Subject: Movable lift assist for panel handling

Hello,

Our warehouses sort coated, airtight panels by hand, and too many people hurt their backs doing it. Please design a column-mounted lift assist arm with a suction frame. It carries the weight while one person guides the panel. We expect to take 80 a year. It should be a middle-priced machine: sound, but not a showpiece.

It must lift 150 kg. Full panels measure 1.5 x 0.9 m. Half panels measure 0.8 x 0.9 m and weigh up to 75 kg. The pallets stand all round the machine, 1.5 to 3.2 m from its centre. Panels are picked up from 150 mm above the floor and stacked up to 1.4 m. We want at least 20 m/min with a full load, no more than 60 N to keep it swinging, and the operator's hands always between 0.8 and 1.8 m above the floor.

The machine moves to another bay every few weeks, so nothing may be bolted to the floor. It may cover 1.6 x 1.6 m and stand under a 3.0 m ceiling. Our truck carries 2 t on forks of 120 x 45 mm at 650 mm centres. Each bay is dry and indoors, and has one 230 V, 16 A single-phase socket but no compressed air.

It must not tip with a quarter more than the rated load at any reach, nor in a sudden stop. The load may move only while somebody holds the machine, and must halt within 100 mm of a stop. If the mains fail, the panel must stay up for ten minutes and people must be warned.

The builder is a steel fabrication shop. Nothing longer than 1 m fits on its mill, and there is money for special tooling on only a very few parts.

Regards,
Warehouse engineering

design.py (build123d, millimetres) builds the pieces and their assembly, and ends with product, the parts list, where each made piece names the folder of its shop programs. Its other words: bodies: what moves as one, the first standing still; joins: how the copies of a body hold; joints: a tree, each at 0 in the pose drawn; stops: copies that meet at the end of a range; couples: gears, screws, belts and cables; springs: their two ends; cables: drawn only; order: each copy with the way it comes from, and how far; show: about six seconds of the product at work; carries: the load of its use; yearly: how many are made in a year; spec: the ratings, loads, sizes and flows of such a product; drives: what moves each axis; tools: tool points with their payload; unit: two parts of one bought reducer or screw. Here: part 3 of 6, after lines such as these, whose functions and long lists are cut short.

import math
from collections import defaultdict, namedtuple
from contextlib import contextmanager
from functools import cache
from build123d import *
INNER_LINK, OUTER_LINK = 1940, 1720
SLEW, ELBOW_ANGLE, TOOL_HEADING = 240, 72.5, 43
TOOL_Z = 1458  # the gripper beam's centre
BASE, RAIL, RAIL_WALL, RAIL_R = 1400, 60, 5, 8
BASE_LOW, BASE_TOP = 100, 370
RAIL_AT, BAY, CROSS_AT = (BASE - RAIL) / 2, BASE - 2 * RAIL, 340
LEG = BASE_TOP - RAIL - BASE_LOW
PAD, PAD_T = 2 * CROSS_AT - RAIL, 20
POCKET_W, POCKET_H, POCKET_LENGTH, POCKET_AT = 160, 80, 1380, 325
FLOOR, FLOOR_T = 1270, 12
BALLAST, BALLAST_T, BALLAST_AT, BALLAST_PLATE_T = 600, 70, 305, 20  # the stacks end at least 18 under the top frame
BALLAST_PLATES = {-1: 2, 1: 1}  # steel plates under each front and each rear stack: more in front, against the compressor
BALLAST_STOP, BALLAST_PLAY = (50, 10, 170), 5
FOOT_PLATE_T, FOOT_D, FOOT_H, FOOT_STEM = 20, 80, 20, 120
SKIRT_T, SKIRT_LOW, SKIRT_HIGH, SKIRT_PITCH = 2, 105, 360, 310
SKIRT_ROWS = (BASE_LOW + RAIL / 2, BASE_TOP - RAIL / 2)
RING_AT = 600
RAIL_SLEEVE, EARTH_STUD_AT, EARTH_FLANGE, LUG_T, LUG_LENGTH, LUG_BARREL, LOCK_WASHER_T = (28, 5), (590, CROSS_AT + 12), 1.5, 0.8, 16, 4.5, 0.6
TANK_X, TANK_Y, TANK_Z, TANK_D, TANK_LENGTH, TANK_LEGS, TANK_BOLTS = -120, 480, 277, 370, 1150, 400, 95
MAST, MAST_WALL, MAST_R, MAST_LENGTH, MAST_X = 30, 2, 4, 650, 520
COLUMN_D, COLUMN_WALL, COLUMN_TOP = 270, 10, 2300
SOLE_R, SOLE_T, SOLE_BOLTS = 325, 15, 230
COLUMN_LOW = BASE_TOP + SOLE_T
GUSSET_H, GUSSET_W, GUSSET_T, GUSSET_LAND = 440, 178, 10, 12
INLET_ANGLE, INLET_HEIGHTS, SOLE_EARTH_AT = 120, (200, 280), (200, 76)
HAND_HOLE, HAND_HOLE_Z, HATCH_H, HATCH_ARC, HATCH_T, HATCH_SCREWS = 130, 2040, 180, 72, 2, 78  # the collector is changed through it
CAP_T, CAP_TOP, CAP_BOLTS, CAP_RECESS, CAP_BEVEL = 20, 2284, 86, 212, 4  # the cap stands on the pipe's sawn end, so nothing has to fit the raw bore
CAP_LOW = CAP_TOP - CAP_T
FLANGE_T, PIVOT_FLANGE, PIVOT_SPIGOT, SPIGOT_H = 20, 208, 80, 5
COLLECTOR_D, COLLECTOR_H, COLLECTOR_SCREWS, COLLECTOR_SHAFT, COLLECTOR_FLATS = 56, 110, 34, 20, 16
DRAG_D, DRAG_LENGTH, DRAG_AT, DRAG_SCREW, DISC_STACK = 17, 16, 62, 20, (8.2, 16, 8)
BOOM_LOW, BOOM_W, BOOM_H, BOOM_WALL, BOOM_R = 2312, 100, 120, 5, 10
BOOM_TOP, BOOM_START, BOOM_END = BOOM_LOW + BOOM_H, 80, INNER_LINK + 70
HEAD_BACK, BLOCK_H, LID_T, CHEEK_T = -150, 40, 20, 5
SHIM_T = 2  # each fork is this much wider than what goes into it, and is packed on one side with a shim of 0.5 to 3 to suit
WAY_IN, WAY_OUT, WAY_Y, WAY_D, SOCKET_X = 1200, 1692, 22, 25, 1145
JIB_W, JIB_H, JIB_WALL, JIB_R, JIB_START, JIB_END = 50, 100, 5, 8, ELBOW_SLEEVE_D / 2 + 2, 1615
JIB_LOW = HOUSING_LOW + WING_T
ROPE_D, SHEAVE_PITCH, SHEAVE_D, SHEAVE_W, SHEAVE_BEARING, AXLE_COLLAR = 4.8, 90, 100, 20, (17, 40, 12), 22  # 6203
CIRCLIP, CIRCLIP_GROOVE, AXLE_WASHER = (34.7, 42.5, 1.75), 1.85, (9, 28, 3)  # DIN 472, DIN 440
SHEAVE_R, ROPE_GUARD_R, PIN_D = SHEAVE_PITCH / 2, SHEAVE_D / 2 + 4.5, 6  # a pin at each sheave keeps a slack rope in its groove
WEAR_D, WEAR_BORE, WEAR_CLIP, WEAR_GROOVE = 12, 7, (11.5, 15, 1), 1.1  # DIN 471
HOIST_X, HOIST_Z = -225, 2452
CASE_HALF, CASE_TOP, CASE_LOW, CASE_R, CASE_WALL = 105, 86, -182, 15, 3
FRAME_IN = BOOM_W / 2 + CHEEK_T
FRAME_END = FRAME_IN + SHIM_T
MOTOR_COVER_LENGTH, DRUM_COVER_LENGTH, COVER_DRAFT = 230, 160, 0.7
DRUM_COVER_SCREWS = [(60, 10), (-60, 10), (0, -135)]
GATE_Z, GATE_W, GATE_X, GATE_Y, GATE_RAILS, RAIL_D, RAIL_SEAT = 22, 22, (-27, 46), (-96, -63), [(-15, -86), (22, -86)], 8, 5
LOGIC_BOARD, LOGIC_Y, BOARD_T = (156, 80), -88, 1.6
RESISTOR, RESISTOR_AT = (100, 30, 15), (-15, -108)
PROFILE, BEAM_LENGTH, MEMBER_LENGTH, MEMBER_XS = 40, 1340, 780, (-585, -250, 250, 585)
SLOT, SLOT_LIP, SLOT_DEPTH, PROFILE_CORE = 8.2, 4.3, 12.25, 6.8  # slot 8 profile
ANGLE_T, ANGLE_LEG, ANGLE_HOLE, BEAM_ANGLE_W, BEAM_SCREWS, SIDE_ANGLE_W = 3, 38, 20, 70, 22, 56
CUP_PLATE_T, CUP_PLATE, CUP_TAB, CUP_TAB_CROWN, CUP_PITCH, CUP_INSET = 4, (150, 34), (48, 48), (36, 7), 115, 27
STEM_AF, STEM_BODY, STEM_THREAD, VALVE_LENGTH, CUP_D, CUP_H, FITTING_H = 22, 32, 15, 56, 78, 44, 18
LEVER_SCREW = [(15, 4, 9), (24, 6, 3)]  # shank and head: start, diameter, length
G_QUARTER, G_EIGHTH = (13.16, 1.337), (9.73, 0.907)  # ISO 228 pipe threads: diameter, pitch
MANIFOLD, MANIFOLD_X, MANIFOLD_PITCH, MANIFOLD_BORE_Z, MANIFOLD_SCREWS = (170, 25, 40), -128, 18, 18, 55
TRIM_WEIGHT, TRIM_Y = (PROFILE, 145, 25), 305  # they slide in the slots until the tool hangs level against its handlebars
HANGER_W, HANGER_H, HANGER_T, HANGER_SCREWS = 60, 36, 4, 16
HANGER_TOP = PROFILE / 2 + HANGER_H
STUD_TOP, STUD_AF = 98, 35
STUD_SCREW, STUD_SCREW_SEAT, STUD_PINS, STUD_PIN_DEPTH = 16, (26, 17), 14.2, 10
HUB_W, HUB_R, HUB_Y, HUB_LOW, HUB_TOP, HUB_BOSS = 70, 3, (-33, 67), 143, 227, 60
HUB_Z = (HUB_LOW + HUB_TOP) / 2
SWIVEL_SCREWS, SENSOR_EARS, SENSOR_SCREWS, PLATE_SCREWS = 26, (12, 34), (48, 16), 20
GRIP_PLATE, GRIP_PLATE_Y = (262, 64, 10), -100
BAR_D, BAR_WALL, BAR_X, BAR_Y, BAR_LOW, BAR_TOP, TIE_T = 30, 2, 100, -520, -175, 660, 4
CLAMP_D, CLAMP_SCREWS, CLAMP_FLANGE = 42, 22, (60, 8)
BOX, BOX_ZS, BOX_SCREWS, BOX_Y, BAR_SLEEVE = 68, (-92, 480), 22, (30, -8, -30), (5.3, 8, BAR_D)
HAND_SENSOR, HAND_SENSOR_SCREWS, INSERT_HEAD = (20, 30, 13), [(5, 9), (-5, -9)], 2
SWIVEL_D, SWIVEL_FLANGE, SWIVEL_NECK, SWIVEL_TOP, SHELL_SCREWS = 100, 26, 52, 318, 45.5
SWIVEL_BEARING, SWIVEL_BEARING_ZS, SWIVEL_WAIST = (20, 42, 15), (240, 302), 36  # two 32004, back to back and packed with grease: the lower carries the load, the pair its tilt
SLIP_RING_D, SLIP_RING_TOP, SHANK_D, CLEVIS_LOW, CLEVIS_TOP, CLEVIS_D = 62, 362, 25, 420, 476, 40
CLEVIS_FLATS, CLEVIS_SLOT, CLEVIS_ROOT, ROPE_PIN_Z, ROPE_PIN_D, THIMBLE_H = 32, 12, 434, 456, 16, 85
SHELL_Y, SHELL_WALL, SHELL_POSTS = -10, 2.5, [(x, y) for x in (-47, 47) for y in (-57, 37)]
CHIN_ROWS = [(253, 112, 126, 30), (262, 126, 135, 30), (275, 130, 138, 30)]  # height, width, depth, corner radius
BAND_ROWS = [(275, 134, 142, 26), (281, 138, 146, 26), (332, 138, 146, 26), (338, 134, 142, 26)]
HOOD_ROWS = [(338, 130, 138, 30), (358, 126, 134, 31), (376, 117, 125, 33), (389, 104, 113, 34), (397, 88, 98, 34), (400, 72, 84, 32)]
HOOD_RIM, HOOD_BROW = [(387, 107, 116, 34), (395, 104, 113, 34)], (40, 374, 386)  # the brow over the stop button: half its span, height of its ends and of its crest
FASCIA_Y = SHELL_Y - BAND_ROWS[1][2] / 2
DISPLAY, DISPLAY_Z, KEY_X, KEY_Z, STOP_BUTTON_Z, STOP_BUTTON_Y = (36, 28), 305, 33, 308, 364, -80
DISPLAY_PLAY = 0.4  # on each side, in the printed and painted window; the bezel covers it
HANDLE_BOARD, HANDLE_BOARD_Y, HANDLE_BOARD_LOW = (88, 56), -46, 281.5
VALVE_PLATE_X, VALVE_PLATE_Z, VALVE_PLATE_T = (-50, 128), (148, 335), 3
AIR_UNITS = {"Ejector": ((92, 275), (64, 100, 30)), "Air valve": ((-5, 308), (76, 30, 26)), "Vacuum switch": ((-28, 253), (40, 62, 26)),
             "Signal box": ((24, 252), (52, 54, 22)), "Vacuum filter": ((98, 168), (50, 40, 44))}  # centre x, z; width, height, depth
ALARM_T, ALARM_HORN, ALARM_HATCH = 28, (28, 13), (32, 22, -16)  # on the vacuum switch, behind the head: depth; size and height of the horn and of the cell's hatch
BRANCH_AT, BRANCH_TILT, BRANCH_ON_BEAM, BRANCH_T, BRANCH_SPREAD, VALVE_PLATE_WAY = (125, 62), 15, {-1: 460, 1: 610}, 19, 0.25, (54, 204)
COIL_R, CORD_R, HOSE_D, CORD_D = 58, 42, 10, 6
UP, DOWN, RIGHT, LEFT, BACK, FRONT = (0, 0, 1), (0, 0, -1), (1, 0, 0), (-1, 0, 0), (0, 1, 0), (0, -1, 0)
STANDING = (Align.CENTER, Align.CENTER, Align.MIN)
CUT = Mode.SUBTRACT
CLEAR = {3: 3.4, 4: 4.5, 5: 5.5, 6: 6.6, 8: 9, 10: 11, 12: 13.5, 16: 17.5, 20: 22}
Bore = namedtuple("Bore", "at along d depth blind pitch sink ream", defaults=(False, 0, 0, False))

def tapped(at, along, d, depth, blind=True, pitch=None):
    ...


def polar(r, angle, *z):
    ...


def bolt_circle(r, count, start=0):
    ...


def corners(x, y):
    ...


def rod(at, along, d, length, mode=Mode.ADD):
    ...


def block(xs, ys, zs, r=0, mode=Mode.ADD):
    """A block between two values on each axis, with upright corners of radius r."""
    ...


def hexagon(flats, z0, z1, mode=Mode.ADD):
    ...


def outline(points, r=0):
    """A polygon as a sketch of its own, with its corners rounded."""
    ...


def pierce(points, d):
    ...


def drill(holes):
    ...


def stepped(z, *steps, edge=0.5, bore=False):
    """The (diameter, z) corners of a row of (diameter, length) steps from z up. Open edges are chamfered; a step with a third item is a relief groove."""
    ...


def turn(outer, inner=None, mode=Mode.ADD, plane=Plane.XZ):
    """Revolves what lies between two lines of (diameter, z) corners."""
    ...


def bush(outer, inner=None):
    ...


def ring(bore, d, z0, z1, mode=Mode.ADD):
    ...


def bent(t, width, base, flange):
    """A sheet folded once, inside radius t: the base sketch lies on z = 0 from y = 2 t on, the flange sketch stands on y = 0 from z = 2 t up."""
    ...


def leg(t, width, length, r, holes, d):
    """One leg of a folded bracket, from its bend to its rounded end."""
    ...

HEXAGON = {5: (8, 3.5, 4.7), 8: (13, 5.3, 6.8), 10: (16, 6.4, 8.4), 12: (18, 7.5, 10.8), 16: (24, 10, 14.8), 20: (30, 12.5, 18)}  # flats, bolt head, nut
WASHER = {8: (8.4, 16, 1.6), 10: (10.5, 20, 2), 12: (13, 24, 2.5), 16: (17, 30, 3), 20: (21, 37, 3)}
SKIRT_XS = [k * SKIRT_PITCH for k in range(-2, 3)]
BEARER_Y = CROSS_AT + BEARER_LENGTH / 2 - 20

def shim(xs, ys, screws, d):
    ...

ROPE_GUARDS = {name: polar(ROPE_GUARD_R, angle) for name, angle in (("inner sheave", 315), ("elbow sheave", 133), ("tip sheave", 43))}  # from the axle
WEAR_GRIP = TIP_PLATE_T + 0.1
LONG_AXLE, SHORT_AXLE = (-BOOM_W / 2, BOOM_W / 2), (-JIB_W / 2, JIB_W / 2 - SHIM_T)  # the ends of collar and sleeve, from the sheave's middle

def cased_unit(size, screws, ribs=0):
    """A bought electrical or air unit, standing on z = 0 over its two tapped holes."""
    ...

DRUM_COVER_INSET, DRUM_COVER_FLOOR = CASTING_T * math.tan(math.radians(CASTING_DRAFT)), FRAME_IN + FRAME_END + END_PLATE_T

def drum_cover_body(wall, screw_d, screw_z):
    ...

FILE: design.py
def drum_cover_skin():
    outside = drum_cover_body(0, 9, DRUM_COVER_FLOOR + CASE_WALL)
    with BuildPart() as skin:
        add(outside)
        for p in DRUM_COVER_SCREWS:
            rod((*p, DRUM_COVER_FLOOR), UP, CLEAR[4], CASE_WALL, CUT)
        with BuildSketch(Plane.XY.offset(DRUM_COVER_LENGTH)):
            with Locations((RESISTOR_AT[0], RESISTOR_AT[1] + 22)):
                with GridLocations(0, 12, 1, 5):
                    SlotOverall(90, 5)
        extrude(amount=-CASE_WALL, mode=CUT)
    return skin.part


def drum_cover_room():
    return drum_cover_body(CASE_WALL, 9 + 2 * CASE_WALL, DRUM_COVER_FLOOR)


def drum_cover_notch():
    """The head enters here."""
    with BuildPart() as notch:
        with BuildSketch():
            with Locations((66, BOOM_TOP - HOIST_Z + 4)):
                Rectangle(60, 180, align=(Align.MIN, Align.MAX))
        extrude(amount=FRAME_IN + FRAME_END + 1, taper=1)
    return notch.part


@cache
def make_drum_cover():
    skin, hollows = drum_cover_skin(), (drum_cover_room(), drum_cover_notch())
    with BuildPart() as cover:
        add(skin)
        for hollow in hollows:
            add(hollow, mode=CUT)
    return cover.part


# ================================================================ gripper
def profile_section():
    half = PROFILE / 2
    side = [(SLOT / 2, half), (SLOT / 2, half - SLOT_LIP), (10, half - SLOT_LIP), (10, 13.5), (4.2, half - SLOT_DEPTH)]
    with BuildSketch() as section:
        RectangleRounded(PROFILE, PROFILE, 4)
        with PolarLocations(0, 4):
            add(outline([*side, *((-x, y) for x, y in side[::-1])]), mode=CUT)
        pierce([(0, 0)], PROFILE_CORE)
        pierce(corners(15, 15), 5)
    return section.sketch


def profile(length, holes):
    with BuildPart() as bar:
        extrude(Plane.YZ * profile_section(), length / 2, both=True)
        drill(holes)
    return bar.part


MEMBER_HOLES = [tapped((s * MEMBER_LENGTH / 2, 0, 0), (-s, 0, 0), 8, 20) for s in (-1, 1)]
STEM_OUTER = [(STEM_AF + 4, -STEM_BODY), (STEM_AF + 4, 0), *stepped(0, (13.8, 3, "relief"), (16, STEM_THREAD - 3), edge=1)]
STEM_HOLES = [Bore((0, 0, -STEM_BODY), UP, 7, STEM_BODY + STEM_THREAD), tapped((0, 0, -STEM_BODY), UP, G_QUARTER[0], 11, pitch=G_QUARTER[1]), tapped((0, 0, STEM_THREAD), DOWN, G_EIGHTH[0], 8, pitch=G_EIGHTH[1])]
MANIFOLD_LOW = -10
MANIFOLD_PORTS = [(k - 3.5) * MANIFOLD_PITCH for k in range(8)]
MANIFOLD_HOLES = [*(Bore((s * MANIFOLD[0] / 2, 0, MANIFOLD_BORE_Z), (-s, 0, 0), 10, MANIFOLD[0] / 2 + 1) for s in (-1, 1)),
                  *(tapped((s * MANIFOLD[0] / 2, 0, MANIFOLD_BORE_Z), (-s, 0, 0), G_QUARTER[0], 10, pitch=G_QUARTER[1]) for s in (-1, 1)),
                  *(tapped((x, 0, MANIFOLD_LOW + MANIFOLD[2]), DOWN, G_EIGHTH[0], 7, pitch=G_EIGHTH[1]) for x in MANIFOLD_PORTS),
                  *(Bore((s * MANIFOLD_SCREWS, MANIFOLD[1] / 2, 0), FRONT, CLEAR[8], MANIFOLD[1]) for s in (-1, 1))]
STUD_POINTS = [(-STUD_PINS, 0), (STUD_PINS, 0)]
HANGER_HOLES = [Bore((0, 0, 0), UP, CLEAR[STUD_SCREW], HANGER_H), *(Bore((*p, HANGER_H), DOWN, PIN_D, STUD_PIN_DEPTH, True) for p in STUD_POINTS)]
TRIM_HOLES = [Bore((0, 0, TRIM_WEIGHT[2]), DOWN, CLEAR[8], TRIM_WEIGHT[2])]
STUD_OUTER = [(STUD_AF + 7, HANGER_TOP), (STUD_AF + 7, STUD_TOP)]
STUD_HOLES = [Bore((*p, STUD_TOP), DOWN, d, STUD_TOP - HANGER_TOP) for p, d in [((0, 0), CLEAR[STUD_SCREW]), *((p, PIN_D) for p in STUD_POINTS)]]


@cache
def make_gripper_beam():
    return profile(BEAM_LENGTH, [])


@cache
def make_cross_member():
    return profile(MEMBER_LENGTH, MEMBER_HOLES)


@cache
def make_slot_nut():
    """Its origin lies on the profile's face, and it slides along x."""
    side = [(3.9, -2.8), (3.9, -SLOT_LIP), (6.8, -SLOT_LIP), (6.8, -8), (4.5, -10.5)]
    with BuildPart() as nut:
        with BuildSketch(Plane.YZ):
            add(outline([*side, *((-y, z) for y, z in side[::-1])]))
        extrude(amount=10, both=True)
        Hole(4)
    return nut.part


@cache
def make_beam_angle():
    with BuildPart() as angle:
        bent(ANGLE_T, BEAM_ANGLE_W, leg(ANGLE_T, BEAM_ANGLE_W, ANGLE_LEG + 2, 14, [(0, ANGLE_HOLE + 5)], CLEAR[8]),
             leg(ANGLE_T, BEAM_ANGLE_W, ANGLE_LEG, 5, [(-BEAM_SCREWS, ANGLE_HOLE), (BEAM_SCREWS, ANGLE_HOLE)], CLEAR[8]))
    return angle.part


@cache
def make_side_angle():
    side = leg(ANGLE_T, SIDE_ANGLE_W, ANGLE_LEG, 5, [(0, ANGLE_HOLE)], CLEAR[8])
    with BuildPart() as angle:
        bent(ANGLE_T, SIDE_ANGLE_W, side, side)
    return angle.part


@cache
def make_cup_bracket():
    t = CUP_PLATE_T
    with BuildSketch() as base:
        with Locations((0, CUP_INSET)):
            RectangleRounded(*CUP_PLATE, 14)
        with Locations((0, 2 * t + 5)):
            Rectangle(CUP_TAB[0], 10)
        pierce([(s * CUP_PITCH / 2, CUP_INSET) for s in (-1, 1)], 16.5)
    with BuildSketch() as tab:
        with BuildLine():
            crown = SagittaArc((-CUP_TAB_CROWN[0] / 2, CUP_TAB[1]), (CUP_TAB_CROWN[0] / 2, CUP_TAB[1]), CUP_TAB_CROWN[1])
            Line(crown @ 1, crown @ 0)
        make_face()
        add(leg(t, *CUP_TAB, 4, [(0, 2 * t + PROFILE / 2)], CLEAR[8]))
    with BuildPart() as bracket:
        bent(t, CUP_TAB[0], base.sketch, tab.sketch)
    return bracket.part


def hex_turned(flats, outer, holes):
    with BuildPart() as part:
        turn(outer)
        hexagon(flats, outer[0][1], outer[-1][1], Mode.INTERSECT)
        drill(holes)
    return part.part


@cache
def make_cup_stem():
    return hex_turned(STEM_AF, STEM_OUTER, STEM_HOLES)


@cache
def make_cup_valve():
    with BuildPart() as valve:
        hexagon(20, -VALVE_LENGTH, -VALVE_LENGTH + 18)
        hexagon(20, -18, 0)
        ring(0, 21, -VALVE_LENGTH, 0)
        rod((0, 0, 0), UP, G_QUARTER[0], 8)
        for x, d, length in ((0, 10, 15), *LEVER_SCREW):
            rod((x, 0, -VALVE_LENGTH / 2), RIGHT, d, length)
        Hole(3.5)
        rod((0, 0, -VALVE_LENGTH), UP, G_QUARTER[0], 10, CUT)
    return valve.part


@cache
def make_valve_lever():
    with BuildPart() as lever:
        block((15, 27), (-5, 5), (-VALVE_LENGTH / 2 - 7, -VALVE_LENGTH / 2 + 19), 2)
        for x, d, length in LEVER_SCREW:
            rod((x, 0, -VALVE_LENGTH / 2), RIGHT, d, length, CUT)
    return lever.part


@cache
def make_suction_cup():
    with BuildPart() as cup:
        turn([(CUP_D - 3, -CUP_H), (CUP_D - 3, 2 - CUP_H), (CUP_D - 18, 9 - CUP_H), (CUP_D - 2, 12 - CUP_H), (CUP_D, 14 - CUP_H), (CUP_D - 4, 17 - CUP_H), (30, -9), (24, -7), (24, 0), (G_QUARTER[0], 0), (G_QUARTER[0], 8)],
             [(CUP_D - 7, -CUP_H), (CUP_D - 25, 9.5 - CUP_H), (CUP_D - 9, 14.5 - CUP_H), (26, -11), (7, -11), (7, 8)])
    return cup.part


@cache
def make_push_fitting(thread):
    with BuildPart() as fitting:
        turn([(thread, -6), (thread, 0), (15, 0), (15, FITTING_H - 4), (13, FITTING_H - 4), (13, FITTING_H - 2), (16, FITTING_H - 2), (16, FITTING_H)])
        hexagon(15, 0, 6)
        Hole(3)
        rod((0, 0, FITTING_H), DOWN, HOSE_D + 0.2, 12, CUT)
    return fitting.part


@cache
def make_port_plug():
    with BuildPart() as plug:
        turn([(G_QUARTER[0], -7), (G_QUARTER[0], 0), (17, 0), (17, 4)])
        hexagon(6, -2, 4, CUT)
    return plug.part


@cache
def make_hose_branch():
    """Push-in Y: the feed comes in from -z, the two branches leave along +z; each mouth has its release collar."""
    with BuildPart() as branch:
        block((-9, 9), (-BRANCH_T / 2, BRANCH_T / 2), (-6, 24), 2)
        for feed, leg, collar, mode in ((18.6, 17.8, 0, Mode.ADD), (15, 15, 3, Mode.ADD), (HOSE_D + 0.1, HOSE_D, 3, CUT)):
            rod((0, 0, 3), DOWN, feed, 27 + collar, mode)
            for s in (-1, 1):
                rod((0, 0, 0), (s * BRANCH_SPREAD, 0, 1), leg, 36 + collar, mode)
    return branch.part


@cache
def make_manifold():
    with BuildPart() as bar:
        block((-MANIFOLD[0] / 2, MANIFOLD[0] / 2), (-MANIFOLD[1] / 2, MANIFOLD[1] / 2), (MANIFOLD_LOW, MANIFOLD_LOW + MANIFOLD[2]))
        drill(MANIFOLD_HOLES)
    return bar.part


@cache
def make_trim_weight():
    with BuildPart() as bar:
        Box(*TRIM_WEIGHT, align=STANDING)
        drill(TRIM_HOLES)
    return bar.part


@cache
def make_hanger_block():
    """The screw's head lies in its underside, where the beam keeps it from backing out."""
    with BuildPart() as bar:
        block((-HANGER_W / 2, HANGER_W / 2), (-PROFILE / 2, PROFILE / 2 + SHIM_T), (0, HANGER_H))
        rod((0, 0, 0), UP, *STUD_SCREW_SEAT, CUT)
        drill(HANGER_HOLES)
    return bar.part


@cache
def make_hanger_plate():
    with BuildPart() as plate:
        block((-HANGER_W / 2, HANGER_W / 2), (-18, HANGER_TOP - 6), (0, HANGER_T), 3)
        for s in (-1, 1):
            rod((s * HANGER_SCREWS, 0, 0), UP, CLEAR[8], HANGER_T, CUT)
    return plate.part


@cache
def make_hanger_shim():
    return shim((-HANGER_W / 2, HANGER_W / 2), (-18, 18), [(-HANGER_SCREWS, 0), (HANGER_SCREWS, 0)], 8)


@cache
def make_tool_stud():
    """An M16 through it clamps it between hanger and hub with 50 kN, which keeps both faces shut to 300 N m; the handlebars bend it with 180. Two pins keep the heading."""
    return hex_turned(STUD_AF, STUD_OUTER, STUD_HOLES)


# ================================================================ hub and handlebars
HUB_PILOT = 3
EAR_POINTS = [(x, HUB_Z + z) for x, z in corners(*SENSOR_EARS)]
PLATE_POINTS = [(x, HUB_Z + z) for x, z in corners(PLATE_SCREWS, PLATE_SCREWS)]
HUB_HOLES = [tapped((0, 0, STUD_TOP), UP, STUD_SCREW, 34), *(Bore((*p, STUD_TOP), UP, PIN_D, STUD_PIN_DEPTH, True) for p in STUD_POINTS),
             *(Bore((*p, HUB_TOP), DOWN, 7.5, HUB_TOP - HUB_LOW) for p in corners(SWIVEL_SCREWS, SWIVEL_SCREWS)),
             *(tapped((x, HUB_Y[0], z), BACK, 6, 14) for x, z in EAR_POINTS if z < HUB_Z), *(tapped((x, HUB_Y[0], z), BACK, 6, 11) for x, z in EAR_POINTS if z > HUB_Z),
             *(tapped((x, HUB_Y[1], z), FRONT, 6, 15) for x, z in PLATE_POINTS)]
CLAMP_POINTS = [(s * BAR_X + x, z) for s in (-1, 1) for x, z in corners(CLAMP_SCREWS, CLAMP_SCREWS)]
GRIP_PLATE_HOLES = [*(tapped((*p, GRIP_PLATE[2]), DOWN, 6, GRIP_PLATE[2], False) for p in CLAMP_POINTS), *(Bore((*p, GRIP_PLATE[2]), DOWN, CLEAR[6], GRIP_PLATE[2]) for p in corners(*SENSOR_SCREWS))]
CLAMP_Y = GRIP_PLATE_Y - GRIP_PLATE[2]
REACH_TUBE = CLAMP_Y - 3 - BAR_Y - CLAMP_D / 2
BAR_HOLES = [Bore((-BAR_D / 2, 0, z + s * BOX_SCREWS - BAR_LOW), RIGHT, BAR_SLEEVE[1] + 0.1, BAR_D) for z in BOX_ZS for s in (-1, 1)]

STRIP_HOLES = [tapped((*p, ANGLE_T), DOWN, 3, ANGLE_T, False) for p in HAND_SENSOR_SCREWS]
AIR_SCREWS = {name: (0, size[1] / 2 - 9) if size[1] > size[0] else (size[0] / 2 - 9, 0) for name, (_, size) in AIR_UNITS.items()}


@cache
def make_hub():
    with BuildPart() as hub:
        block((-HUB_W / 2, HUB_W / 2), HUB_Y, (HUB_LOW, HUB_TOP), HUB_R)
        ring(0, HUB_BOSS, STUD_TOP, HUB_LOW)
        rod((0, 0, HUB_TOP), DOWN, SWIVEL_BEARING[1], HUB_PILOT, CUT)
        drill(HUB_HOLES)
    return hub.part


@cache
def make_force_sensor():
    """Along z from the hub's face to the grip plate."""
    length = HUB_Y[0] - GRIP_PLATE_Y
    with BuildPart() as sensor:
        block((-25, 25), (-42, 42), (0, 8), 5)
        block((-28, 28), (-25, 25), (0, length), 6)
        block((-58, 58), (-25, 25), (length - 14, length), 6)
        for p in corners(*SENSOR_EARS):
            rod((*p, 0), UP, CLEAR[6], 8, CUT)
        for p in corners(*SENSOR_SCREWS):
            rod((*p, length), DOWN, 6, 14, CUT)
    return sensor.part


@cache
def make_grip_plate():
    with BuildPart() as plate:
        with BuildSketch():
            RectangleRounded(*GRIP_PLATE[:2], 6)
        extrude(amount=GRIP_PLATE[2])
        drill(GRIP_PLATE_HOLES)
    return plate.part


@cache
def make_flange_clamp():
    side, t = CLAMP_FLANGE
    with BuildPart() as clamp:
        block((-side / 2, side / 2), (-side / 2, side / 2), (0, t), 7)
        ring(0, CLAMP_D, t, 48)
        block((-9, 9), (-CLAMP_D / 2 - 12, 0), (24, 46), 3)
        rod((-13, -CLAMP_D / 2 - 4, 35), RIGHT, 11, 26)
        rod((0, 0, 3), UP, BAR_D, 50, CUT)
        for p in corners(CLAMP_SCREWS, CLAMP_SCREWS):
            rod((*p, 0), UP, CLEAR[6], t, CUT)
    return clamp.part


@cache
def make_tee_clamp():
    """The bar passes along z, the reach tube comes in from +y."""
    with BuildPart() as clamp:
        turn(stepped(-28, (CLAMP_D, 56), edge=2))
        rod((0, 0, 0), BACK, CLAMP_D - 1, 68)
        block((-8, 8), (-CLAMP_D / 2 - 11, 0), (-14, 14), 3)
        rod((-13, -CLAMP_D / 2 - 3, 0), RIGHT, 11, 26)
        block((-8, 8), (42, 66), (-CLAMP_D / 2 - 11, 0), 3)
        rod((-13, 54, -CLAMP_D / 2 - 3), RIGHT, 11, 26)
        Hole(BAR_D / 2)
        rod((0, CLAMP_D / 2, 0), BACK, BAR_D, 50, CUT)
    return clamp.part


@cache
def make_reach_tube():
    with BuildPart() as tube:
        ring(BAR_D - 2 * BAR_WALL, BAR_D, 0, REACH_TUBE)
    return tube.part


@cache
def make_handlebar():
    with BuildPart() as tube:
        ring(BAR_D - 2 * BAR_WALL, BAR_D, INSERT_HEAD, BAR_TOP - BAR_LOW - INSERT_HEAD)
        drill(BAR_HOLES)
    return tube.part


@cache
def make_tube_insert():
    with BuildPart() as insert:
        turn(stepped(-24, (BAR_D - 2 * BAR_WALL + 0.08, 24 - INSERT_HEAD), (BAR_D, INSERT_HEAD)), [(8, -24), (8, 0)])
    return insert.part


@cache
def make_bar_tie():
    with BuildPart() as tie:
        with BuildSketch():
            SlotCenterToCenter(2 * BAR_X, BAR_D)
            pierce([(-BAR_X, 0), (BAR_X, 0)], CLEAR[8])
        extrude(amount=TIE_T)
    return tie.part


@cache
def make_box_strip():
    with BuildPart() as strip:
        with BuildSketch():
            RectangleRounded(22, BOX, 4)
            pierce([(0, -BOX_SCREWS), (0, BOX_SCREWS)], CLEAR[5])
        extrude(amount=ANGLE_T)
        drill(STRIP_HOLES)
    return strip.part


@cache
def make_hand_sensor():
    w, h, t = HAND_SENSOR
    with BuildPart() as sensor:
        block((-w / 2, w / 2), (-h / 2, h / 2), (0, t), 2)
        drill([Bore((*p, 0), UP, CLEAR[3], t) for p in HAND_SENSOR_SCREWS])
    return sensor.part


@cache
def make_button_box():
    """Its face looks along +z; the screws go into either side, the gland into -y."""
    back, seam, _ = (-y for y in BOX_Y)
    with BuildPart() as box:
        block((-BOX / 2, BOX / 2), (-BOX / 2, BOX / 2), (back, seam), 7)
        block((3 - BOX / 2, BOX / 2 - 3), (9 - BOX / 2, BOX / 2 - 3), (back + 3, seam), 4, CUT)
        for s, y in corners(1, BOX_SCREWS):
            rod((s * BOX / 2, y, 0), (-s, 0, 0), 11, 13)
            rod((s * BOX / 2, y, 0), (-s, 0, 0), 5, 11, CUT)
        rod((0, -BOX / 2, -14), BACK, 16, 10, CUT)
    return box.part


@cache
def make_button_box_lid():
    _, seam, face = (-y for y in BOX_Y)
    with BuildPart() as lid:
        block((-BOX / 2, BOX / 2), (-BOX / 2, BOX / 2), (seam, face), 7)
        fillet(lid.edges().group_by(Axis.Z)[-1], 3)
        block((3 - BOX / 2, BOX / 2 - 3), (3 - BOX / 2, BOX / 2 - 3), (seam, face - 3), 4, CUT)
        ring(0, 30, face, face + 7)
        rod((0, 0, face + 7), DOWN, 23, 10, CUT)
        for s in (-1, 1):
            rod((s * 25, -s * 25, face), DOWN, 8, 1.5, CUT)
            rod((s * 25, -s * 25, face - 0.3), DOWN, 6, 1.2)
            block((s * 22, s * 28), (-s * 24.5, -s * 25.5), (face - 1, face), mode=CUT)
    return lid.part


@cache
def make_push_button():
    face = -BOX_Y[2]
    return bush([(23, face - 20), (23, face + 7), (20, face + 8)])


@cache
def make_cable_strap():
    """Round the bar and the cables behind it."""
    with BuildPart() as strap:
        for grow, mode in ((1.2, Mode.ADD), (0, CUT)):
            with BuildSketch():
                Circle(BAR_D / 2 + grow)
                with Locations((0, BAR_D / 2 + 2)):
                    RectangleRounded(12 + 2 * grow, 9 + 2 * grow, 3 + grow)
            extrude(amount=6, both=True, mode=mode)
    return strap.part


@cache
def make_valve_plate():
    (left, right), (low, top) = VALVE_PLATE_X, VALVE_PLATE_Z
    with BuildPart() as plate:
        with BuildSketch():
            add(outline([(left, low), (right, low), (right, top), (left, top)], 8))
            pierce(PLATE_POINTS, CLEAR[6])
            pierce([VALVE_PLATE_WAY], WAY_D)
            pierce([(x + s * AIR_SCREWS[name][0], z + s * AIR_SCREWS[name][1]) for name, ((x, z), _) in AIR_UNITS.items() for s in (-1, 1)], CLEAR[4])
        extrude(amount=VALVE_PLATE_T)
    return plate.part


@cache
def make_air_unit(name):
    return cased_unit(AIR_UNITS[name][1], AIR_SCREWS[name])


@cache
def make_vacuum_alarm():
    """The warning unit's upper half, with its horn and its own cell."""
    w, h, low = AIR_UNITS["Vacuum switch"][1]
    top, (horn_d, horn_y), (*hatch, hatch_y) = low + ALARM_T, ALARM_HORN, ALARM_HATCH
    with BuildPart() as alarm:
        block((-w / 2, w / 2), (-h / 2, h / 2), (low, top), 3)
        rod((0, horn_y, top), UP, horn_d, 3)
        for x, y in bolt_circle(horn_d / 4, 6):
            rod((x, horn_y + y, top), UP, 4, 3, CUT)
        with Locations((0, hatch_y, top)):
            Box(*hatch, 1.5, align=STANDING)
    return alarm.part


@cache
def make_vacuum_gauge():
    """On a stalk at the ejector's side, with its dial toward the operator."""
    w, _, depth = AIR_UNITS["Ejector"][1]
    with BuildPart() as gauge:
        rod((-w / 2, 30, depth / 2), LEFT, 10, 32)
        rod((-w / 2 - 27, 24, depth / 2), BACK, 12, 48)
        rod((-w / 2 - 27, 88, depth / 2 - 12), UP, 42, 24)
        rod((-w / 2 - 27, 88, depth / 2 - 12), UP, 37, 1.5, CUT)
        with Locations((-w / 2 - 27, 88, depth / 2 - 10.5)):
            with PolarLocations(15, 11, -45, 270, endpoint=True):
                Box(4, 0.8, 0.6, mode=CUT)
            Box(16, 1.2, 1.6, rotation=(0, 0, -45), align=(Align.MIN, Align.CENTER, Align.CENTER))
            Cylinder(2.5, 2)
    return gauge.part


@cache
def make_filter_bowl():
    _, h, depth = AIR_UNITS["Vacuum filter"][1]
    with BuildPart() as bowl:
        turn([(16, -h / 2 - 58), (32, -h / 2 - 52), (36, -h / 2 - 40), (36, -h / 2)], plane=Plane.XY.offset(depth / 2))
    return bowl.part


# ================================================================ swivel and control head
SWIVEL_OUTER = stepped(HUB_TOP, (SWIVEL_D, SWIVEL_FLANGE), (SWIVEL_NECK, SWIVEL_TOP - HUB_TOP - SWIVEL_FLANGE))
SWIVEL_SEAT, (SWIVEL_LOWER, SWIVEL_UPPER) = SWIVEL_BEARING[1] - 0.03, SWIVEL_BEARING_ZS  # N7
SWIVEL_INNER = stepped(HUB_TOP, (SWIVEL_SEAT, SWIVEL_LOWER + SWIVEL_BEARING[2] - HUB_TOP), (SWIVEL_WAIST, SWIVEL_UPPER - SWIVEL_LOWER - SWIVEL_BEARING[2]), (SWIVEL_SEAT, SWIVEL_TOP - SWIVEL_UPPER), bore=True)
SHELL_POINTS = bolt_circle(SHELL_SCREWS, 4)
SWIVEL_HOLES = [*(tapped((*p, HUB_TOP + SWIVEL_FLANGE), DOWN, 6, SWIVEL_FLANGE, False) for p in corners(SWIVEL_SCREWS, SWIVEL_SCREWS)), *(tapped((*p, HUB_TOP + SWIVEL_FLANGE), DOWN, 4, 10) for p in SHELL_POINTS)]
PILOT_OUTER = stepped(HUB_TOP - HUB_PILOT, (SWIVEL_BEARING[1] - 0.1, SWIVEL_LOWER - HUB_TOP + HUB_PILOT))
PILOT_INNER = stepped(HUB_TOP - HUB_PILOT, (SWIVEL_WAIST, SWIVEL_LOWER - HUB_TOP + HUB_PILOT), bore=True, edge=0)
CLEVIS_OUTER = stepped(SWIVEL_LOWER - 9, (20, 8), (18.4, 2, "relief"), (SWIVEL_BEARING[0] + 0.01, SWIVEL_UPPER - SWIVEL_LOWER + SWIVEL_BEARING[2] - 1),
                       (SHANK_D - 0.05, CLEVIS_LOW - SWIVEL_UPPER - SWIVEL_BEARING[2]), (CLEVIS_D, CLEVIS_TOP - CLEVIS_LOW))
CLEVIS_HOLES = [Bore((0, -CLEVIS_FLATS / 2, ROPE_PIN_Z), BACK, ROPE_PIN_D, CLEVIS_FLATS, ream=True)]
CORE_D, PORT_Z, HOSE_PORT, CORD_PORT, CORE_SCREW = 49, CLEVIS_LOW - 10, 200, 340, 90  # the slip ring's inlets and set screw, by their angles
SKIRT_SCREW_Z = SWIVEL_TOP - 5
HOOD_OUTLET_Z, CHIN_OUTLET_XS, CHIN_OUTLET_Y = 350, (-14, 14), -57
HOOD_OUTLET_X, HOOD_OUTLET_WALL, UNION_THREAD = HOOD_ROWS[0][1] / 2 + 3, 10, (14, 16)
SOUNDER_AT, SOUND_SLOT, SOUND_SLOTS = (-34, -14), (18, 3), [(x, -57) for x in (-35, -29.5, -24)]  # a grille in the chin, under the sounder


@cache
def make_swivel_housing():
    with BuildPart() as housing:
        turn(SWIVEL_OUTER, SWIVEL_INNER)
        drill(SWIVEL_HOLES)
    return housing.part


@cache
def make_swivel_pilot():
    return bush(PILOT_OUTER, PILOT_INNER)


@cache
def make_clevis_spindle():
    with BuildPart() as spindle:
        turn(CLEVIS_OUTER)
        for s in (-1, 1):
            block((-CLEVIS_D, CLEVIS_D), (s * CLEVIS_FLATS / 2, s * CLEVIS_D), (CLEVIS_LOW, CLEVIS_TOP), mode=CUT)
        block((-CLEVIS_D, CLEVIS_D), (-CLEVIS_SLOT / 2, CLEVIS_SLOT / 2), (CLEVIS_ROOT, CLEVIS_TOP), mode=CUT)
        drill(CLEVIS_HOLES)
    return spindle.part


@cache
def make_slip_ring_case():
    with BuildPart() as case:
        turn([(SLIP_RING_D, SWIVEL_TOP - 10), (SLIP_RING_D, SLIP_RING_TOP)], [(SWIVEL_NECK, SWIVEL_TOP - 10), (SWIVEL_NECK, SWIVEL_TOP), (40.1, SWIVEL_TOP), (40.1, SLIP_RING_TOP)])
        rod((SLIP_RING_D / 2 - 3, 0, HOOD_OUTLET_Z), RIGHT, 12, 6)
        rod((0, SLIP_RING_D / 2, SKIRT_SCREW_Z), FRONT, 4, 8, CUT)
    return case.part


@cache
def make_slip_ring_core():
    with BuildPart() as core:
        turn([(40, SWIVEL_TOP + 1), (40, SLIP_RING_TOP + 0.1), (CORE_D, SLIP_RING_TOP + 0.1), (CORE_D, CLEVIS_LOW)], [(SHANK_D, SWIVEL_TOP + 1), (SHANK_D, CLEVIS_LOW)])
        for angle, d, depth in ((HOSE_PORT, G_EIGHTH[0], 8), (CORD_PORT, 8, 8), (CORE_SCREW, 4, 14)):
            rod(polar(CORE_D / 2, angle, PORT_Z), polar(-1, angle, 0), d, depth, CUT)
    return core.part


def elbow_fitting(thread, d, reach):
    """Screws into the slip ring along -z; the coil leaves along +x."""
    with BuildPart() as fitting:
        turn([(thread, -6), (thread, 0), (d + 3, 0), (d + 3, reach)])
        rod((-d / 2 - 3, 0, reach), RIGHT, d + 5, d / 2 + 19)
        rod((16, 0, reach), LEFT, d + 0.2, 8, CUT)
    return fitting.part


@cache
def make_hose_elbow():
    return elbow_fitting(G_EIGHTH[0], HOSE_D, COIL_R - CORE_D / 2)


@cache
def make_cord_plug():
    return elbow_fitting(8, CORD_D, CORD_R - CORE_D / 2)


@cache
def make_panel_nut(d):
    with BuildPart() as nut:
        ring(d, d + 6, 0, 4)
    return nut.part


@cache
def make_rope_pin():
    """ISO 7379 shoulder screw, 16 x 35 with an M12 thread."""
    length = CLEVIS_FLATS + ANGLE_T
    with BuildPart() as pin:
        turn([(12, -length - 18), (12, -length), (ROPE_PIN_D - 0.03, -length), (ROPE_PIN_D - 0.03, 0), (24, 0), (24, 11)])
        hexagon(8, 5, 11, CUT)
    return pin.part


@cache
def make_thimble():
    """The rope's eye with its swaged sleeve; it hangs on the pin at the origin."""
    with BuildPart() as eye:
        with BuildSketch(Plane.XZ):
            Circle(16)
            add(outline([polar(16, 17), (6, 38), (-6, 38), polar(16, 163)]))
            pierce([(0, 0)], ROPE_PIN_D + 0.2)
        extrude(amount=CLEVIS_SLOT / 2 - 0.3, both=True)
        ring(0, 14, 36, THIMBLE_H)
    return eye.part


@cache
def make_coil_bracket():
    with BuildPart() as bracket:
        bent(ANGLE_T, 30, leg(ANGLE_T, 30, COIL_R - 4, 6, [(0, 34), (0, 22)], 5), leg(ANGLE_T, 30, ROPE_PIN_Z - CLEVIS_LOW + 14, 12, [(0, ROPE_PIN_Z - CLEVIS_LOW - 2)], ROPE_PIN_D + 0.4))
    return bracket.part


def shell_body(rows, inset=0, ruled=False):
    with BuildPart() as body:
        for z, w, depth, r in rows:
            with BuildSketch(Plane.XY.offset(z)):
                with Locations((0, SHELL_Y)):
                    RectangleRounded(w - 2 * inset, depth - 2 * inset, r - inset)
        loft(ruled=ruled)
    return body.part


@cache
def make_head_chin():
    low, top = CHIN_ROWS[0][0], CHIN_ROWS[-1][0]
    outside = shell_body(CHIN_ROWS)
    room = shell_body([(low + 3, 116, 130, 30), *CHIN_ROWS[1:]], SHELL_WALL)
    with BuildPart() as chin:
        add(outside)
        add(room, mode=CUT)
        for p in SHELL_POSTS:
            rod((*p, low + 2), UP, 14, top - low - 2)
            rod((*p, low), UP, CLEAR[4], top - low, CUT)
            rod((*p, low), UP, 8.5, 13, CUT)
        ring(0, 81, low, low + 4, CUT)
        for p in SHELL_POINTS:
            rod((*p, low), UP, CLEAR[4], 4, CUT)
        for x in CHIN_OUTLET_XS:
            rod((x, CHIN_OUTLET_Y, low), UP, 10, 10, CUT)
        with BuildSketch(Plane.XY.offset(low)):
            with Locations(SOUND_SLOTS):
                SlotOverall(*SOUND_SLOT, rotation=90)
        extrude(amount=10, mode=CUT)
    return chin.part


@cache
def make_head_band():
    low, top = BAND_ROWS[0][0], BAND_ROWS[-1][0]
    outside, half = shell_body(BAND_ROWS, ruled=True), HANDLE_BOARD[0] / 2
    with BuildPart() as band:
        add(outside)
        w, depth = CHIN_ROWS[-1][1] / 2 - SHELL_WALL, CHIN_ROWS[-1][2] / 2 - SHELL_WALL
        block((-w, w), (SHELL_Y - depth, SHELL_Y + depth), (low, top), CHIN_ROWS[-1][3] - SHELL_WALL, CUT)
        for x, y in SHELL_POSTS:
            block((x, math.copysign(w + 1, x) - math.copysign(2, x)), (y - 2, y + 2), (low, top))
            rod((x, y, low), UP, 10, top - low)
            rod((x, y, low), UP, CLEAR[4], top - low, CUT)
        for s in (-1, 1):  # guides for the board
            block((s * (half - 2), s * (w + 1)), (HANDLE_BOARD_Y - 4.5, HANDLE_BOARD_Y + 3), (low + 2, top))
            block((s * (half - 3), s * (half + 0.2)), (HANDLE_BOARD_Y - BOARD_T - 0.2, HANDLE_BOARD_Y + 0.2), (HANDLE_BOARD_LOW, top), mode=CUT)
            rod((s * KEY_X, FASCIA_Y, KEY_Z), BACK, 12.3, 10, CUT)
            rod((s * KEY_X, SHELL_Y - depth, KEY_Z), BACK, 19, 5, CUT)
            rod((s * KEY_X, FASCIA_Y, KEY_Z + 18), BACK, 4, 1.5, CUT)
        across, up = (size / 2 + DISPLAY_PLAY for size in DISPLAY)
        block((-across, across), (FASCIA_Y, FASCIA_Y + 10), (DISPLAY_Z - up, DISPLAY_Z + up), mode=CUT)
    return band.part


@cache
def make_head_hood():
    low, top = HOOD_ROWS[0][0], HOOD_ROWS[-1][0]
    outside, rim, (span, ends, crest) = shell_body(HOOD_ROWS), shell_body(HOOD_RIM, ruled=True), HOOD_BROW
    room = shell_body([*HOOD_ROWS[:3], (386, 105, 114, 34), (393, 90, 100, 34), (397, 74, 86, 32)], SHELL_WALL)
    with BuildPart() as hood:
        add(outside)
        add(rim)
        rod((0, STOP_BUTTON_Y, STOP_BUTTON_Z), BACK, 44, 20)
        with BuildSketch(Plane.XZ.offset(-STOP_BUTTON_Y - 5)):
            SlotArc(Edge.make_three_point_arc((-span, ends), (0, crest), (span, ends)), 3)
        extrude(amount=-16)
        add(room, mode=CUT)
        rod((HOOD_OUTLET_X, 0, HOOD_OUTLET_Z), LEFT, 22, HOOD_OUTLET_WALL)
        rod((0, STOP_BUTTON_Y, STOP_BUTTON_Z), BACK, 22.3, 30, CUT)  # 22 mm panel hole, IEC 60947-5-1
        rod((0, STOP_BUTTON_Y + 4, STOP_BUTTON_Z), BACK, 34, 30, CUT)
        for x, y in SHELL_POSTS:
            rod((x, y, low), UP, 12, 16)
            block((x, x * 1.26), (y - 2, y + 2), (low, low + 16))
            rod((x, y, low), UP, 5, 12, CUT)
        for s in (-1, 1):  # these hold the board down
            block((s * (HANDLE_BOARD[0] / 2 - 3), s * 62.5), (HANDLE_BOARD_Y - 3, HANDLE_BOARD_Y + 1), (low, low + 6))
        ring(0, CORE_D + 3, top - 10, top + 1, CUT)
        rod((HOOD_OUTLET_X, 0, HOOD_OUTLET_Z), LEFT, UNION_THREAD[0] + 0.4, HOOD_OUTLET_WALL, CUT)
    return hood.part


@cache
def make_air_outlet():
    d, length = UNION_THREAD
    with BuildPart() as union:
        turn(stepped(-length, (d, length), (15, 13)))
        hexagon(17, 0, 10)
        Hole(4.1)
    return union.part


@cache
def make_handle_board():
    with BuildPart() as board:
        with BuildSketch():
            RectangleRounded(*HANDLE_BOARD, 1)
        extrude(amount=BOARD_T)
    return board.part


@cache
def make_display():
    with BuildPart() as display:
        block((-DISPLAY[0] / 2, DISPLAY[0] / 2), (-DISPLAY[1] / 2, DISPLAY[1] / 2), (-12, 0))
        block((-DISPLAY[0] / 2 - 3, DISPLAY[0] / 2 + 3), (-DISPLAY[1] / 2 - 4, DISPLAY[1] / 2 + 8), (0, 1.5), 3)
        block((2 - DISPLAY[0] / 2, DISPLAY[0] / 2 - 2), (2 - DISPLAY[1] / 2, DISPLAY[1] / 2 - 2), (0.8, 1.5), mode=CUT)
    return display.part


@cache
def make_menu_key():
    return bush([(12, -18), (12, 0), (17, 0), (16, 2), (11, 2), (11, 3.5)])


@cache
def make_stop_button():
    return bush([(22, -32), (22, 0), (20, 0), (20, 12), (28, 12), (29, 20), (26, 24), (19, 25.2), (18, 24.4), (17, 25.5), (14, 26)])


@cache
def make_stop_collar():
    return bush([(40, 0), (40, 1.5), (26, 6)], [(20, 0), (20, 6)])


# ================================================================ where each copy lies, in the order of assembly
places, bodies, joins, order = defaultdict(list), defaultdict(list), [], []
benches = [order]


def at(point, z=UP, x=None):
    return Location(Plane(point, z_dir=z, x_dir=x))


def rounded(vector, digits=4):
    return [round(v, digits) + 0.0 for v in vector]


def join(how, these, *those):
    joins.extend([a, b, how] for a in these for others in those for b in others)


class Link:
    """A body, and the frame in which its sizes are given."""

    def __init__(self, body, frame=Location()):
        self.body, self.frame = body, frame

    def __call__(self, place=Location(), body=None):
        return Link(body or self.body, self.frame * place)

    def point(self, p):
        return rounded((self.frame * Pos(p)).position)

    def way(self, v):
        return rounded(((self.frame * Pos(v)).position - self.frame.position).normalized(), 7)

    def on(self, p, v):
        return [self.body, rounded(self.point(p), 2), rounded(self.way(v))]

    def copies(self, name, *spots):
        first = len(places[name])
        places[name] += [self.frame * (s if isinstance(s, Location) else Pos(s)) for s in spots or [Location()]]
        names = [f"{name}-{k + 1}" for k in range(first, len(places[name]))]
        bodies[self.body] += names
        return names

    def step(self, names, way=UP, travel=60, **more):
        """A way is one direction, or a list of straight moves."""
        moves = {"path": [rounded(Vector(self.way(v)) * Vector(v).length) for v in way]} if isinstance(way, list) else {"from": self.way(way), "travel": travel}
        benches[-1].append({"put": names, **moves, **more} if benches[-1] else {"put": names})
        return names

    def put(self, name, *spots, way=UP, travel=60, **more):
        return self.step(self.copies(name, *spots), way, travel, **more)

    def drive(self, name, points, way=UP, travel=None):
        """Screws, nuts, washers and fittings, which come along their own axis."""
        length = name.rpartition("x")[2]
        return self.put(name, *(at(p, way[0] if isinstance(way, list) else way) for p in points), way=way, travel=travel or 25 + (int(length) if length.isdigit() else 15))

    def bearing(self, name, spot, outer_body, way=UP, travel=50):
        """The inner ring goes with this link."""
        inner, outer = self.copies(f"{name} inner ring", spot), self(body=outer_body).copies(f"{name} outer ring", spot)
        self.step(inner + outer, way, travel)
        return inner, outer

    @contextmanager
    def bench(self, name, way=UP, travel=100):
        """What is put inside this block is built aside, and then comes in as one."""
        benches.append([])
        yield
        order.append({"group": name, "steps": benches.pop()})
        self.step([f"@{name}"], way, travel)


SIDEWAYS = Rot(90, 0, 0)  # a plate's sketch stands upright, and its z points to -y
FLIPPED = Rot(0, 180, 0)
base = Link("base")
inner = Link("inner arm", Rot(0, 0, SLEW))
boom = inner(Pos(0, 0, BOOM_LOW))
hoist = inner(Pos(HOIST_X, 0, HOIST_Z) * SIDEWAYS)
elbow = inner(Pos(INNER_LINK, 0, 0))
outer = elbow(Rot(0, 0, ELBOW_ANGLE), "outer arm")
tip = outer(Pos(OUTER_LINK, 0, JIB_LOW))
tool = Link("tool", Pos(*tip.point((0, 0, 0))[:2], TOOL_Z) * Rot(0, 0, TOOL_HEADING))
swivel, cradle, drum, rotor, gate = tool(body="swivel"), hoist(body="cradle"), hoist(body="drum"), hoist(body="rotor"), hoist(Pos(0, 0, GATE_Z), "gate")
SIDES = [base(Rot(0, 0, a)) for a in (0, 90, 180, 270)]
ALONG_Y, UPRIGHT = Rot(0, 0, 90), Rot(0, -90, 0)

# ---- base
bodies["base"] = []
with base.bench("lower frame"):
    pockets = base.put("Fork pocket", *(Pos(x, 0, BASE_LOW - POCKET_H / 2) * ALONG_Y for x in (-POCKET_AT, POCKET_AT)))
    rails = [side.put("Lower rail", (0, -RAIL_AT, BASE_LOW + RAIL / 2), travel=100) for side in SIDES]
    join("weld", pockets, rails[0], rails[2])
    for k, side in enumerate(SIDES):
        corner = side.put("Corner leg", Pos(RAIL_AT, -RAIL_AT, BASE_LOW + LEG / 2) * UPRIGHT, travel=100)
        join("weld", corner, rails[k], rails[(k + 1) % 4])
        for x, under in ((RAIL_AT, corner), (0, rails[k])):
            join("weld", side.put("Foot plate", (x, -RAIL_AT, BASE_LOW - FOOT_PLATE_T), way=DOWN), under)
    for k in (1, 3):
        join("weld", SIDES[k].put("Frame post", *(Pos(x, -RAIL_AT, BASE_LOW + RAIL) * UPRIGHT for x in (-CROSS_AT, CROSS_AT))), rails[k])
    join("weld", floor := base.put("Floor plate", (0, 0, BASE_LOW), travel=260), pockets)
    for side in SIDES:
        y = -BALLAST_AT - BALLAST / 2 - BALLAST_PLAY - BALLAST_STOP[1] / 2
        join("weld", side.put("Ballast stop", *((x, y, BASE_LOW + FLOOR_T) for x in (-BALLAST_AT, BALLAST_AT)), travel=260), floor)
    for k, (side, x) in enumerate((side, x) for side in SIDES for x in (0, RAIL_AT)):
        with base.bench(f"foot {k + 1}", DOWN, FOOT_STEM):
            foot = side(Pos(x, -RAIL_AT, 0))
            foot.step(foot.copies("Foot stem") + foot.copies("Foot pad"))
            foot.put("Nut M16", (0, 0, BASE_LOW - FOOT_PLATE_T - HEXAGON[16][2]), travel=100)
for sx, sy in corners(1, 1):
    below, z = floor, BASE_LOW + FLOOR_T
    for name, t in [("Ballast plate", BALLAST_PLATE_T)] * BALLAST_PLATES[sy] + [("Ballast block", BALLAST_T)] * 2:
        join("rests", layer := base.put(name, (sx * BALLAST_AT, sy * BALLAST_AT, z), travel=260), below)
        below, z = layer, z + t
with base.bench("top frame"):
    top = BASE_TOP - RAIL / 2
    rails = [side.put("Side rail" if k % 2 else "End rail", (0, -RAIL_AT, top), travel=100) for k, side in enumerate(SIDES)]
    for k in range(4):
        join("weld", rails[k], rails[k - 1])
    crosses = base.put("Cross rail", (0, -CROSS_AT, top), (0, CROSS_AT, top), travel=100)
    join("weld", crosses, rails[1], rails[3])
    pad_rails = base.put("Pad rail", *(Pos(x, 0, top) * ALONG_Y for x in (-CROSS_AT, CROSS_AT)), travel=100)
    join("weld", pad_rails, crosses)
    for k, s in enumerate((-1, 1)):
        join("weld", base.put("Stub rail", *(Pos(x, s * (RAIL_AT + CROSS_AT) / 2, top) * ALONG_Y for x in (-CROSS_AT, CROSS_AT)), travel=100), [crosses[k]], rails[2 * k])
        join("weld", base.put("Lashing ring", *(Pos(x * RING_AT, s * RAIL_AT, BASE_TOP) * Rot(0, 0, 90 + 90 * x) for x in (-1, 1))), rails[2 * k])
    join("weld", base.put("Column pad", (0, 0, BASE_TOP - PAD_T)), crosses, pad_rails)
    join("weld", base.put("Compressor bearer", *((TANK_X + x, BEARER_Y, BASE_TOP) for x in (-TANK_LEGS, TANK_LEGS))), crosses[1:], rails[2])
    join("weld", mast := base.put("Switch post", Pos(MAST_X, CROSS_AT, BASE_TOP) * UPRIGHT), crosses[1:])
    earth = base(Pos(*EARTH_STUD_AT, BASE_TOP) * Rot(0, 0, 180))
    join("weld", earth.put("Earth stud"), crosses[1:])
base.put("Rail sleeve", *((*p, BASE_TOP - RAIL + RAIL_WALL) for p in corners(RAIL_AT, CROSS_AT)), travel=70)
base.drive("Washer M16", [(*p, BASE_TOP) for p in corners(RAIL_AT, CROSS_AT)])
base.drive("Bolt M16x90", [(*p, BASE_TOP + WASHER[16][2]) for p in corners(RAIL_AT, CROSS_AT)])
for side in SIDES:
    side.put("Skirt", Pos(0, -BASE / 2, (SKIRT_LOW + SKIRT_HIGH) / 2) * SIDEWAYS, way=FRONT)
    side.drive("Button screw M5x10", [(x, -BASE / 2 - SKIRT_T, z) for x in SKIRT_XS for z in SKIRT_ROWS], FRONT)

# ---- column
column_back, column_earth = base(Rot(0, 0, INLET_ANGLE)), base(Pos(polar(*SOLE_EARTH_AT, COLUMN_LOW)) * Rot(0, 0, 90))
with base.bench("column"):
    sole = base.put("Sole plate", (0, 0, BASE_TOP))
    join("weld", pipe := column_back.put("Column", (0, 0, COLUMN_LOW)), sole)
    for angle in range(30, 390, 60):
        join("weld", base(Rot(0, 0, angle)).put("Gusset", Pos(COLUMN_D / 2, GUSSET_T / 2, COLUMN_LOW) * SIDEWAYS, way=(1, 0, 1), travel=300), sole, pipe)
    join("weld", base.put("Column cap", (0, 0, CAP_LOW)), pipe)
    join("weld", column_earth.put("Earth stud"), sole)
base.drive("Washer M20", [(*p, COLUMN_LOW) for p in bolt_circle(SOLE_BOLTS, 6)])
base.drive("Bolt M20x40", [(*p, COLUMN_LOW + WASHER[20][2]) for p in bolt_circle(SOLE_BOLTS, 6)])
column_back.drive("Gland", [(COLUMN_D / 2, 0, COLUMN_LOW + z) for z in INLET_HEIGHTS], RIGHT)
with base.bench("column spindle", UP, 180):
    column_spindle = base.put("Column spindle", (0, 0, CAP_TOP))
    base.step(base.copies("Collector body", (0, 0, CAP_TOP)) + inner.copies("Collector shaft", (0, 0, CAP_TOP)), DOWN, 100)
    base.drive("Cap screw M4x12", [(*p, CAP_TOP - SPIGOT_H - 5) for p in bolt_circle(COLLECTOR_SCREWS, 3, 30)], DOWN, 130)
base.drive("Sunk screw M12x35", [(*p, CAP_TOP + FLANGE_T) for p in bolt_circle(CAP_BOLTS, 6)], travel=80)
column_back.put("Column hatch", (0, 0, HAND_HOLE_Z), way=RIGHT)
column_back.drive("Button screw M5x10", [(COLUMN_D / 2 + HATCH_T, 0, HAND_HOLE_Z + z) for z in (-HATCH_SCREWS, HATCH_SCREWS)], RIGHT)

# ---- inner arm
CHEEK_YS, FACE = (FRAME_IN, -BOOM_W / 2), BOOM_W / 2 + CHEEK_T


def through_bolts(points):
    boom.drive("Bolt M10x120", [(x, FACE, z) for x, z in points], BACK)
    boom.drive("Nut M10", [(x, -FACE, z) for x, z in points], FRONT)


def sleeves(points):
    boom.put("Boom sleeve", *(at((x, BOOM_WALL - BOOM_W / 2, z), BACK) for x, z in points), way=BACK, travel=BOOM_W)


def sheave_set(link, name, walls, way, travel):
    """A sheave on its bearing and axle, between two walls; the link's z is the axle. The long axle goes in through the walls, the short ones with their sheave, and then their shim."""
    wheel, through = link(body=name), name == "inner sheave"
    axle_name, half = ("Long axle", BOOM_W / 2) if through else ("Short axle", JIB_W / 2)

    def thread_on():
        link.put(axle_name, way=DOWN, travel=2 * half + 10)
        link.put(f"{axle_name} sleeve", (0, 0, SHEAVE_BEARING[2] / 2))

    with link.bench(name, way, travel):
        sheave = wheel.put("Sheave", (0, 0, -SHEAVE_W / 2))
        join("press", link.bearing("Sheave bearing", (0, 0, -SHEAVE_BEARING[2] / 2), name)[1], sheave)
        join("snap", wheel.put("Circlip", (0, 0, SHEAVE_BEARING[2] / 2)), sheave)
        if not through:
            thread_on()
    if through:
        thread_on()
        for s in (-1, 1):
            link.drive("Axle washer", [(0, 0, s * half)], (0, 0, s))
    else:
        link.put("Sheave shim", (0, 0, SHORT_AXLE[1]), way=way, travel=travel)
    for s, length in ((-1, 16), (1, 16 if through else 20)):
        link.drive(f"Button screw M8x{length}", [(0, 0, s * (half + (AXLE_WASHER[2] if through else CHEEK_T)))], (0, 0, s))
    join("press", link.put("Long spring pin" if through else "Spring pin", (*ROPE_GUARDS[name], 0), travel=2 * half + 20), walls)


def wear_ring(link):
    """It slides into its plate along the link's z, and a circlip goes on behind."""
    join("snap", link.put("Wear ring"), link.put("Shaft circlip", (0, 0, -WEAR_GRIP - WEAR_CLIP[2]), way=DOWN, travel=20))


def drag_brake(link, travel):
    """The link's z points away from the flange that the plug rubs on."""
    plug = link.put("Drag plug", travel=travel)
    link.put("Disc springs", (0, 0, DRAG_LENGTH), travel=travel)
    link.drive("Set screw M20x20", [(0, 0, DRAG_LENGTH + DISC_STACK[2] + DRAG_SCREW)], travel=travel)
    return plug
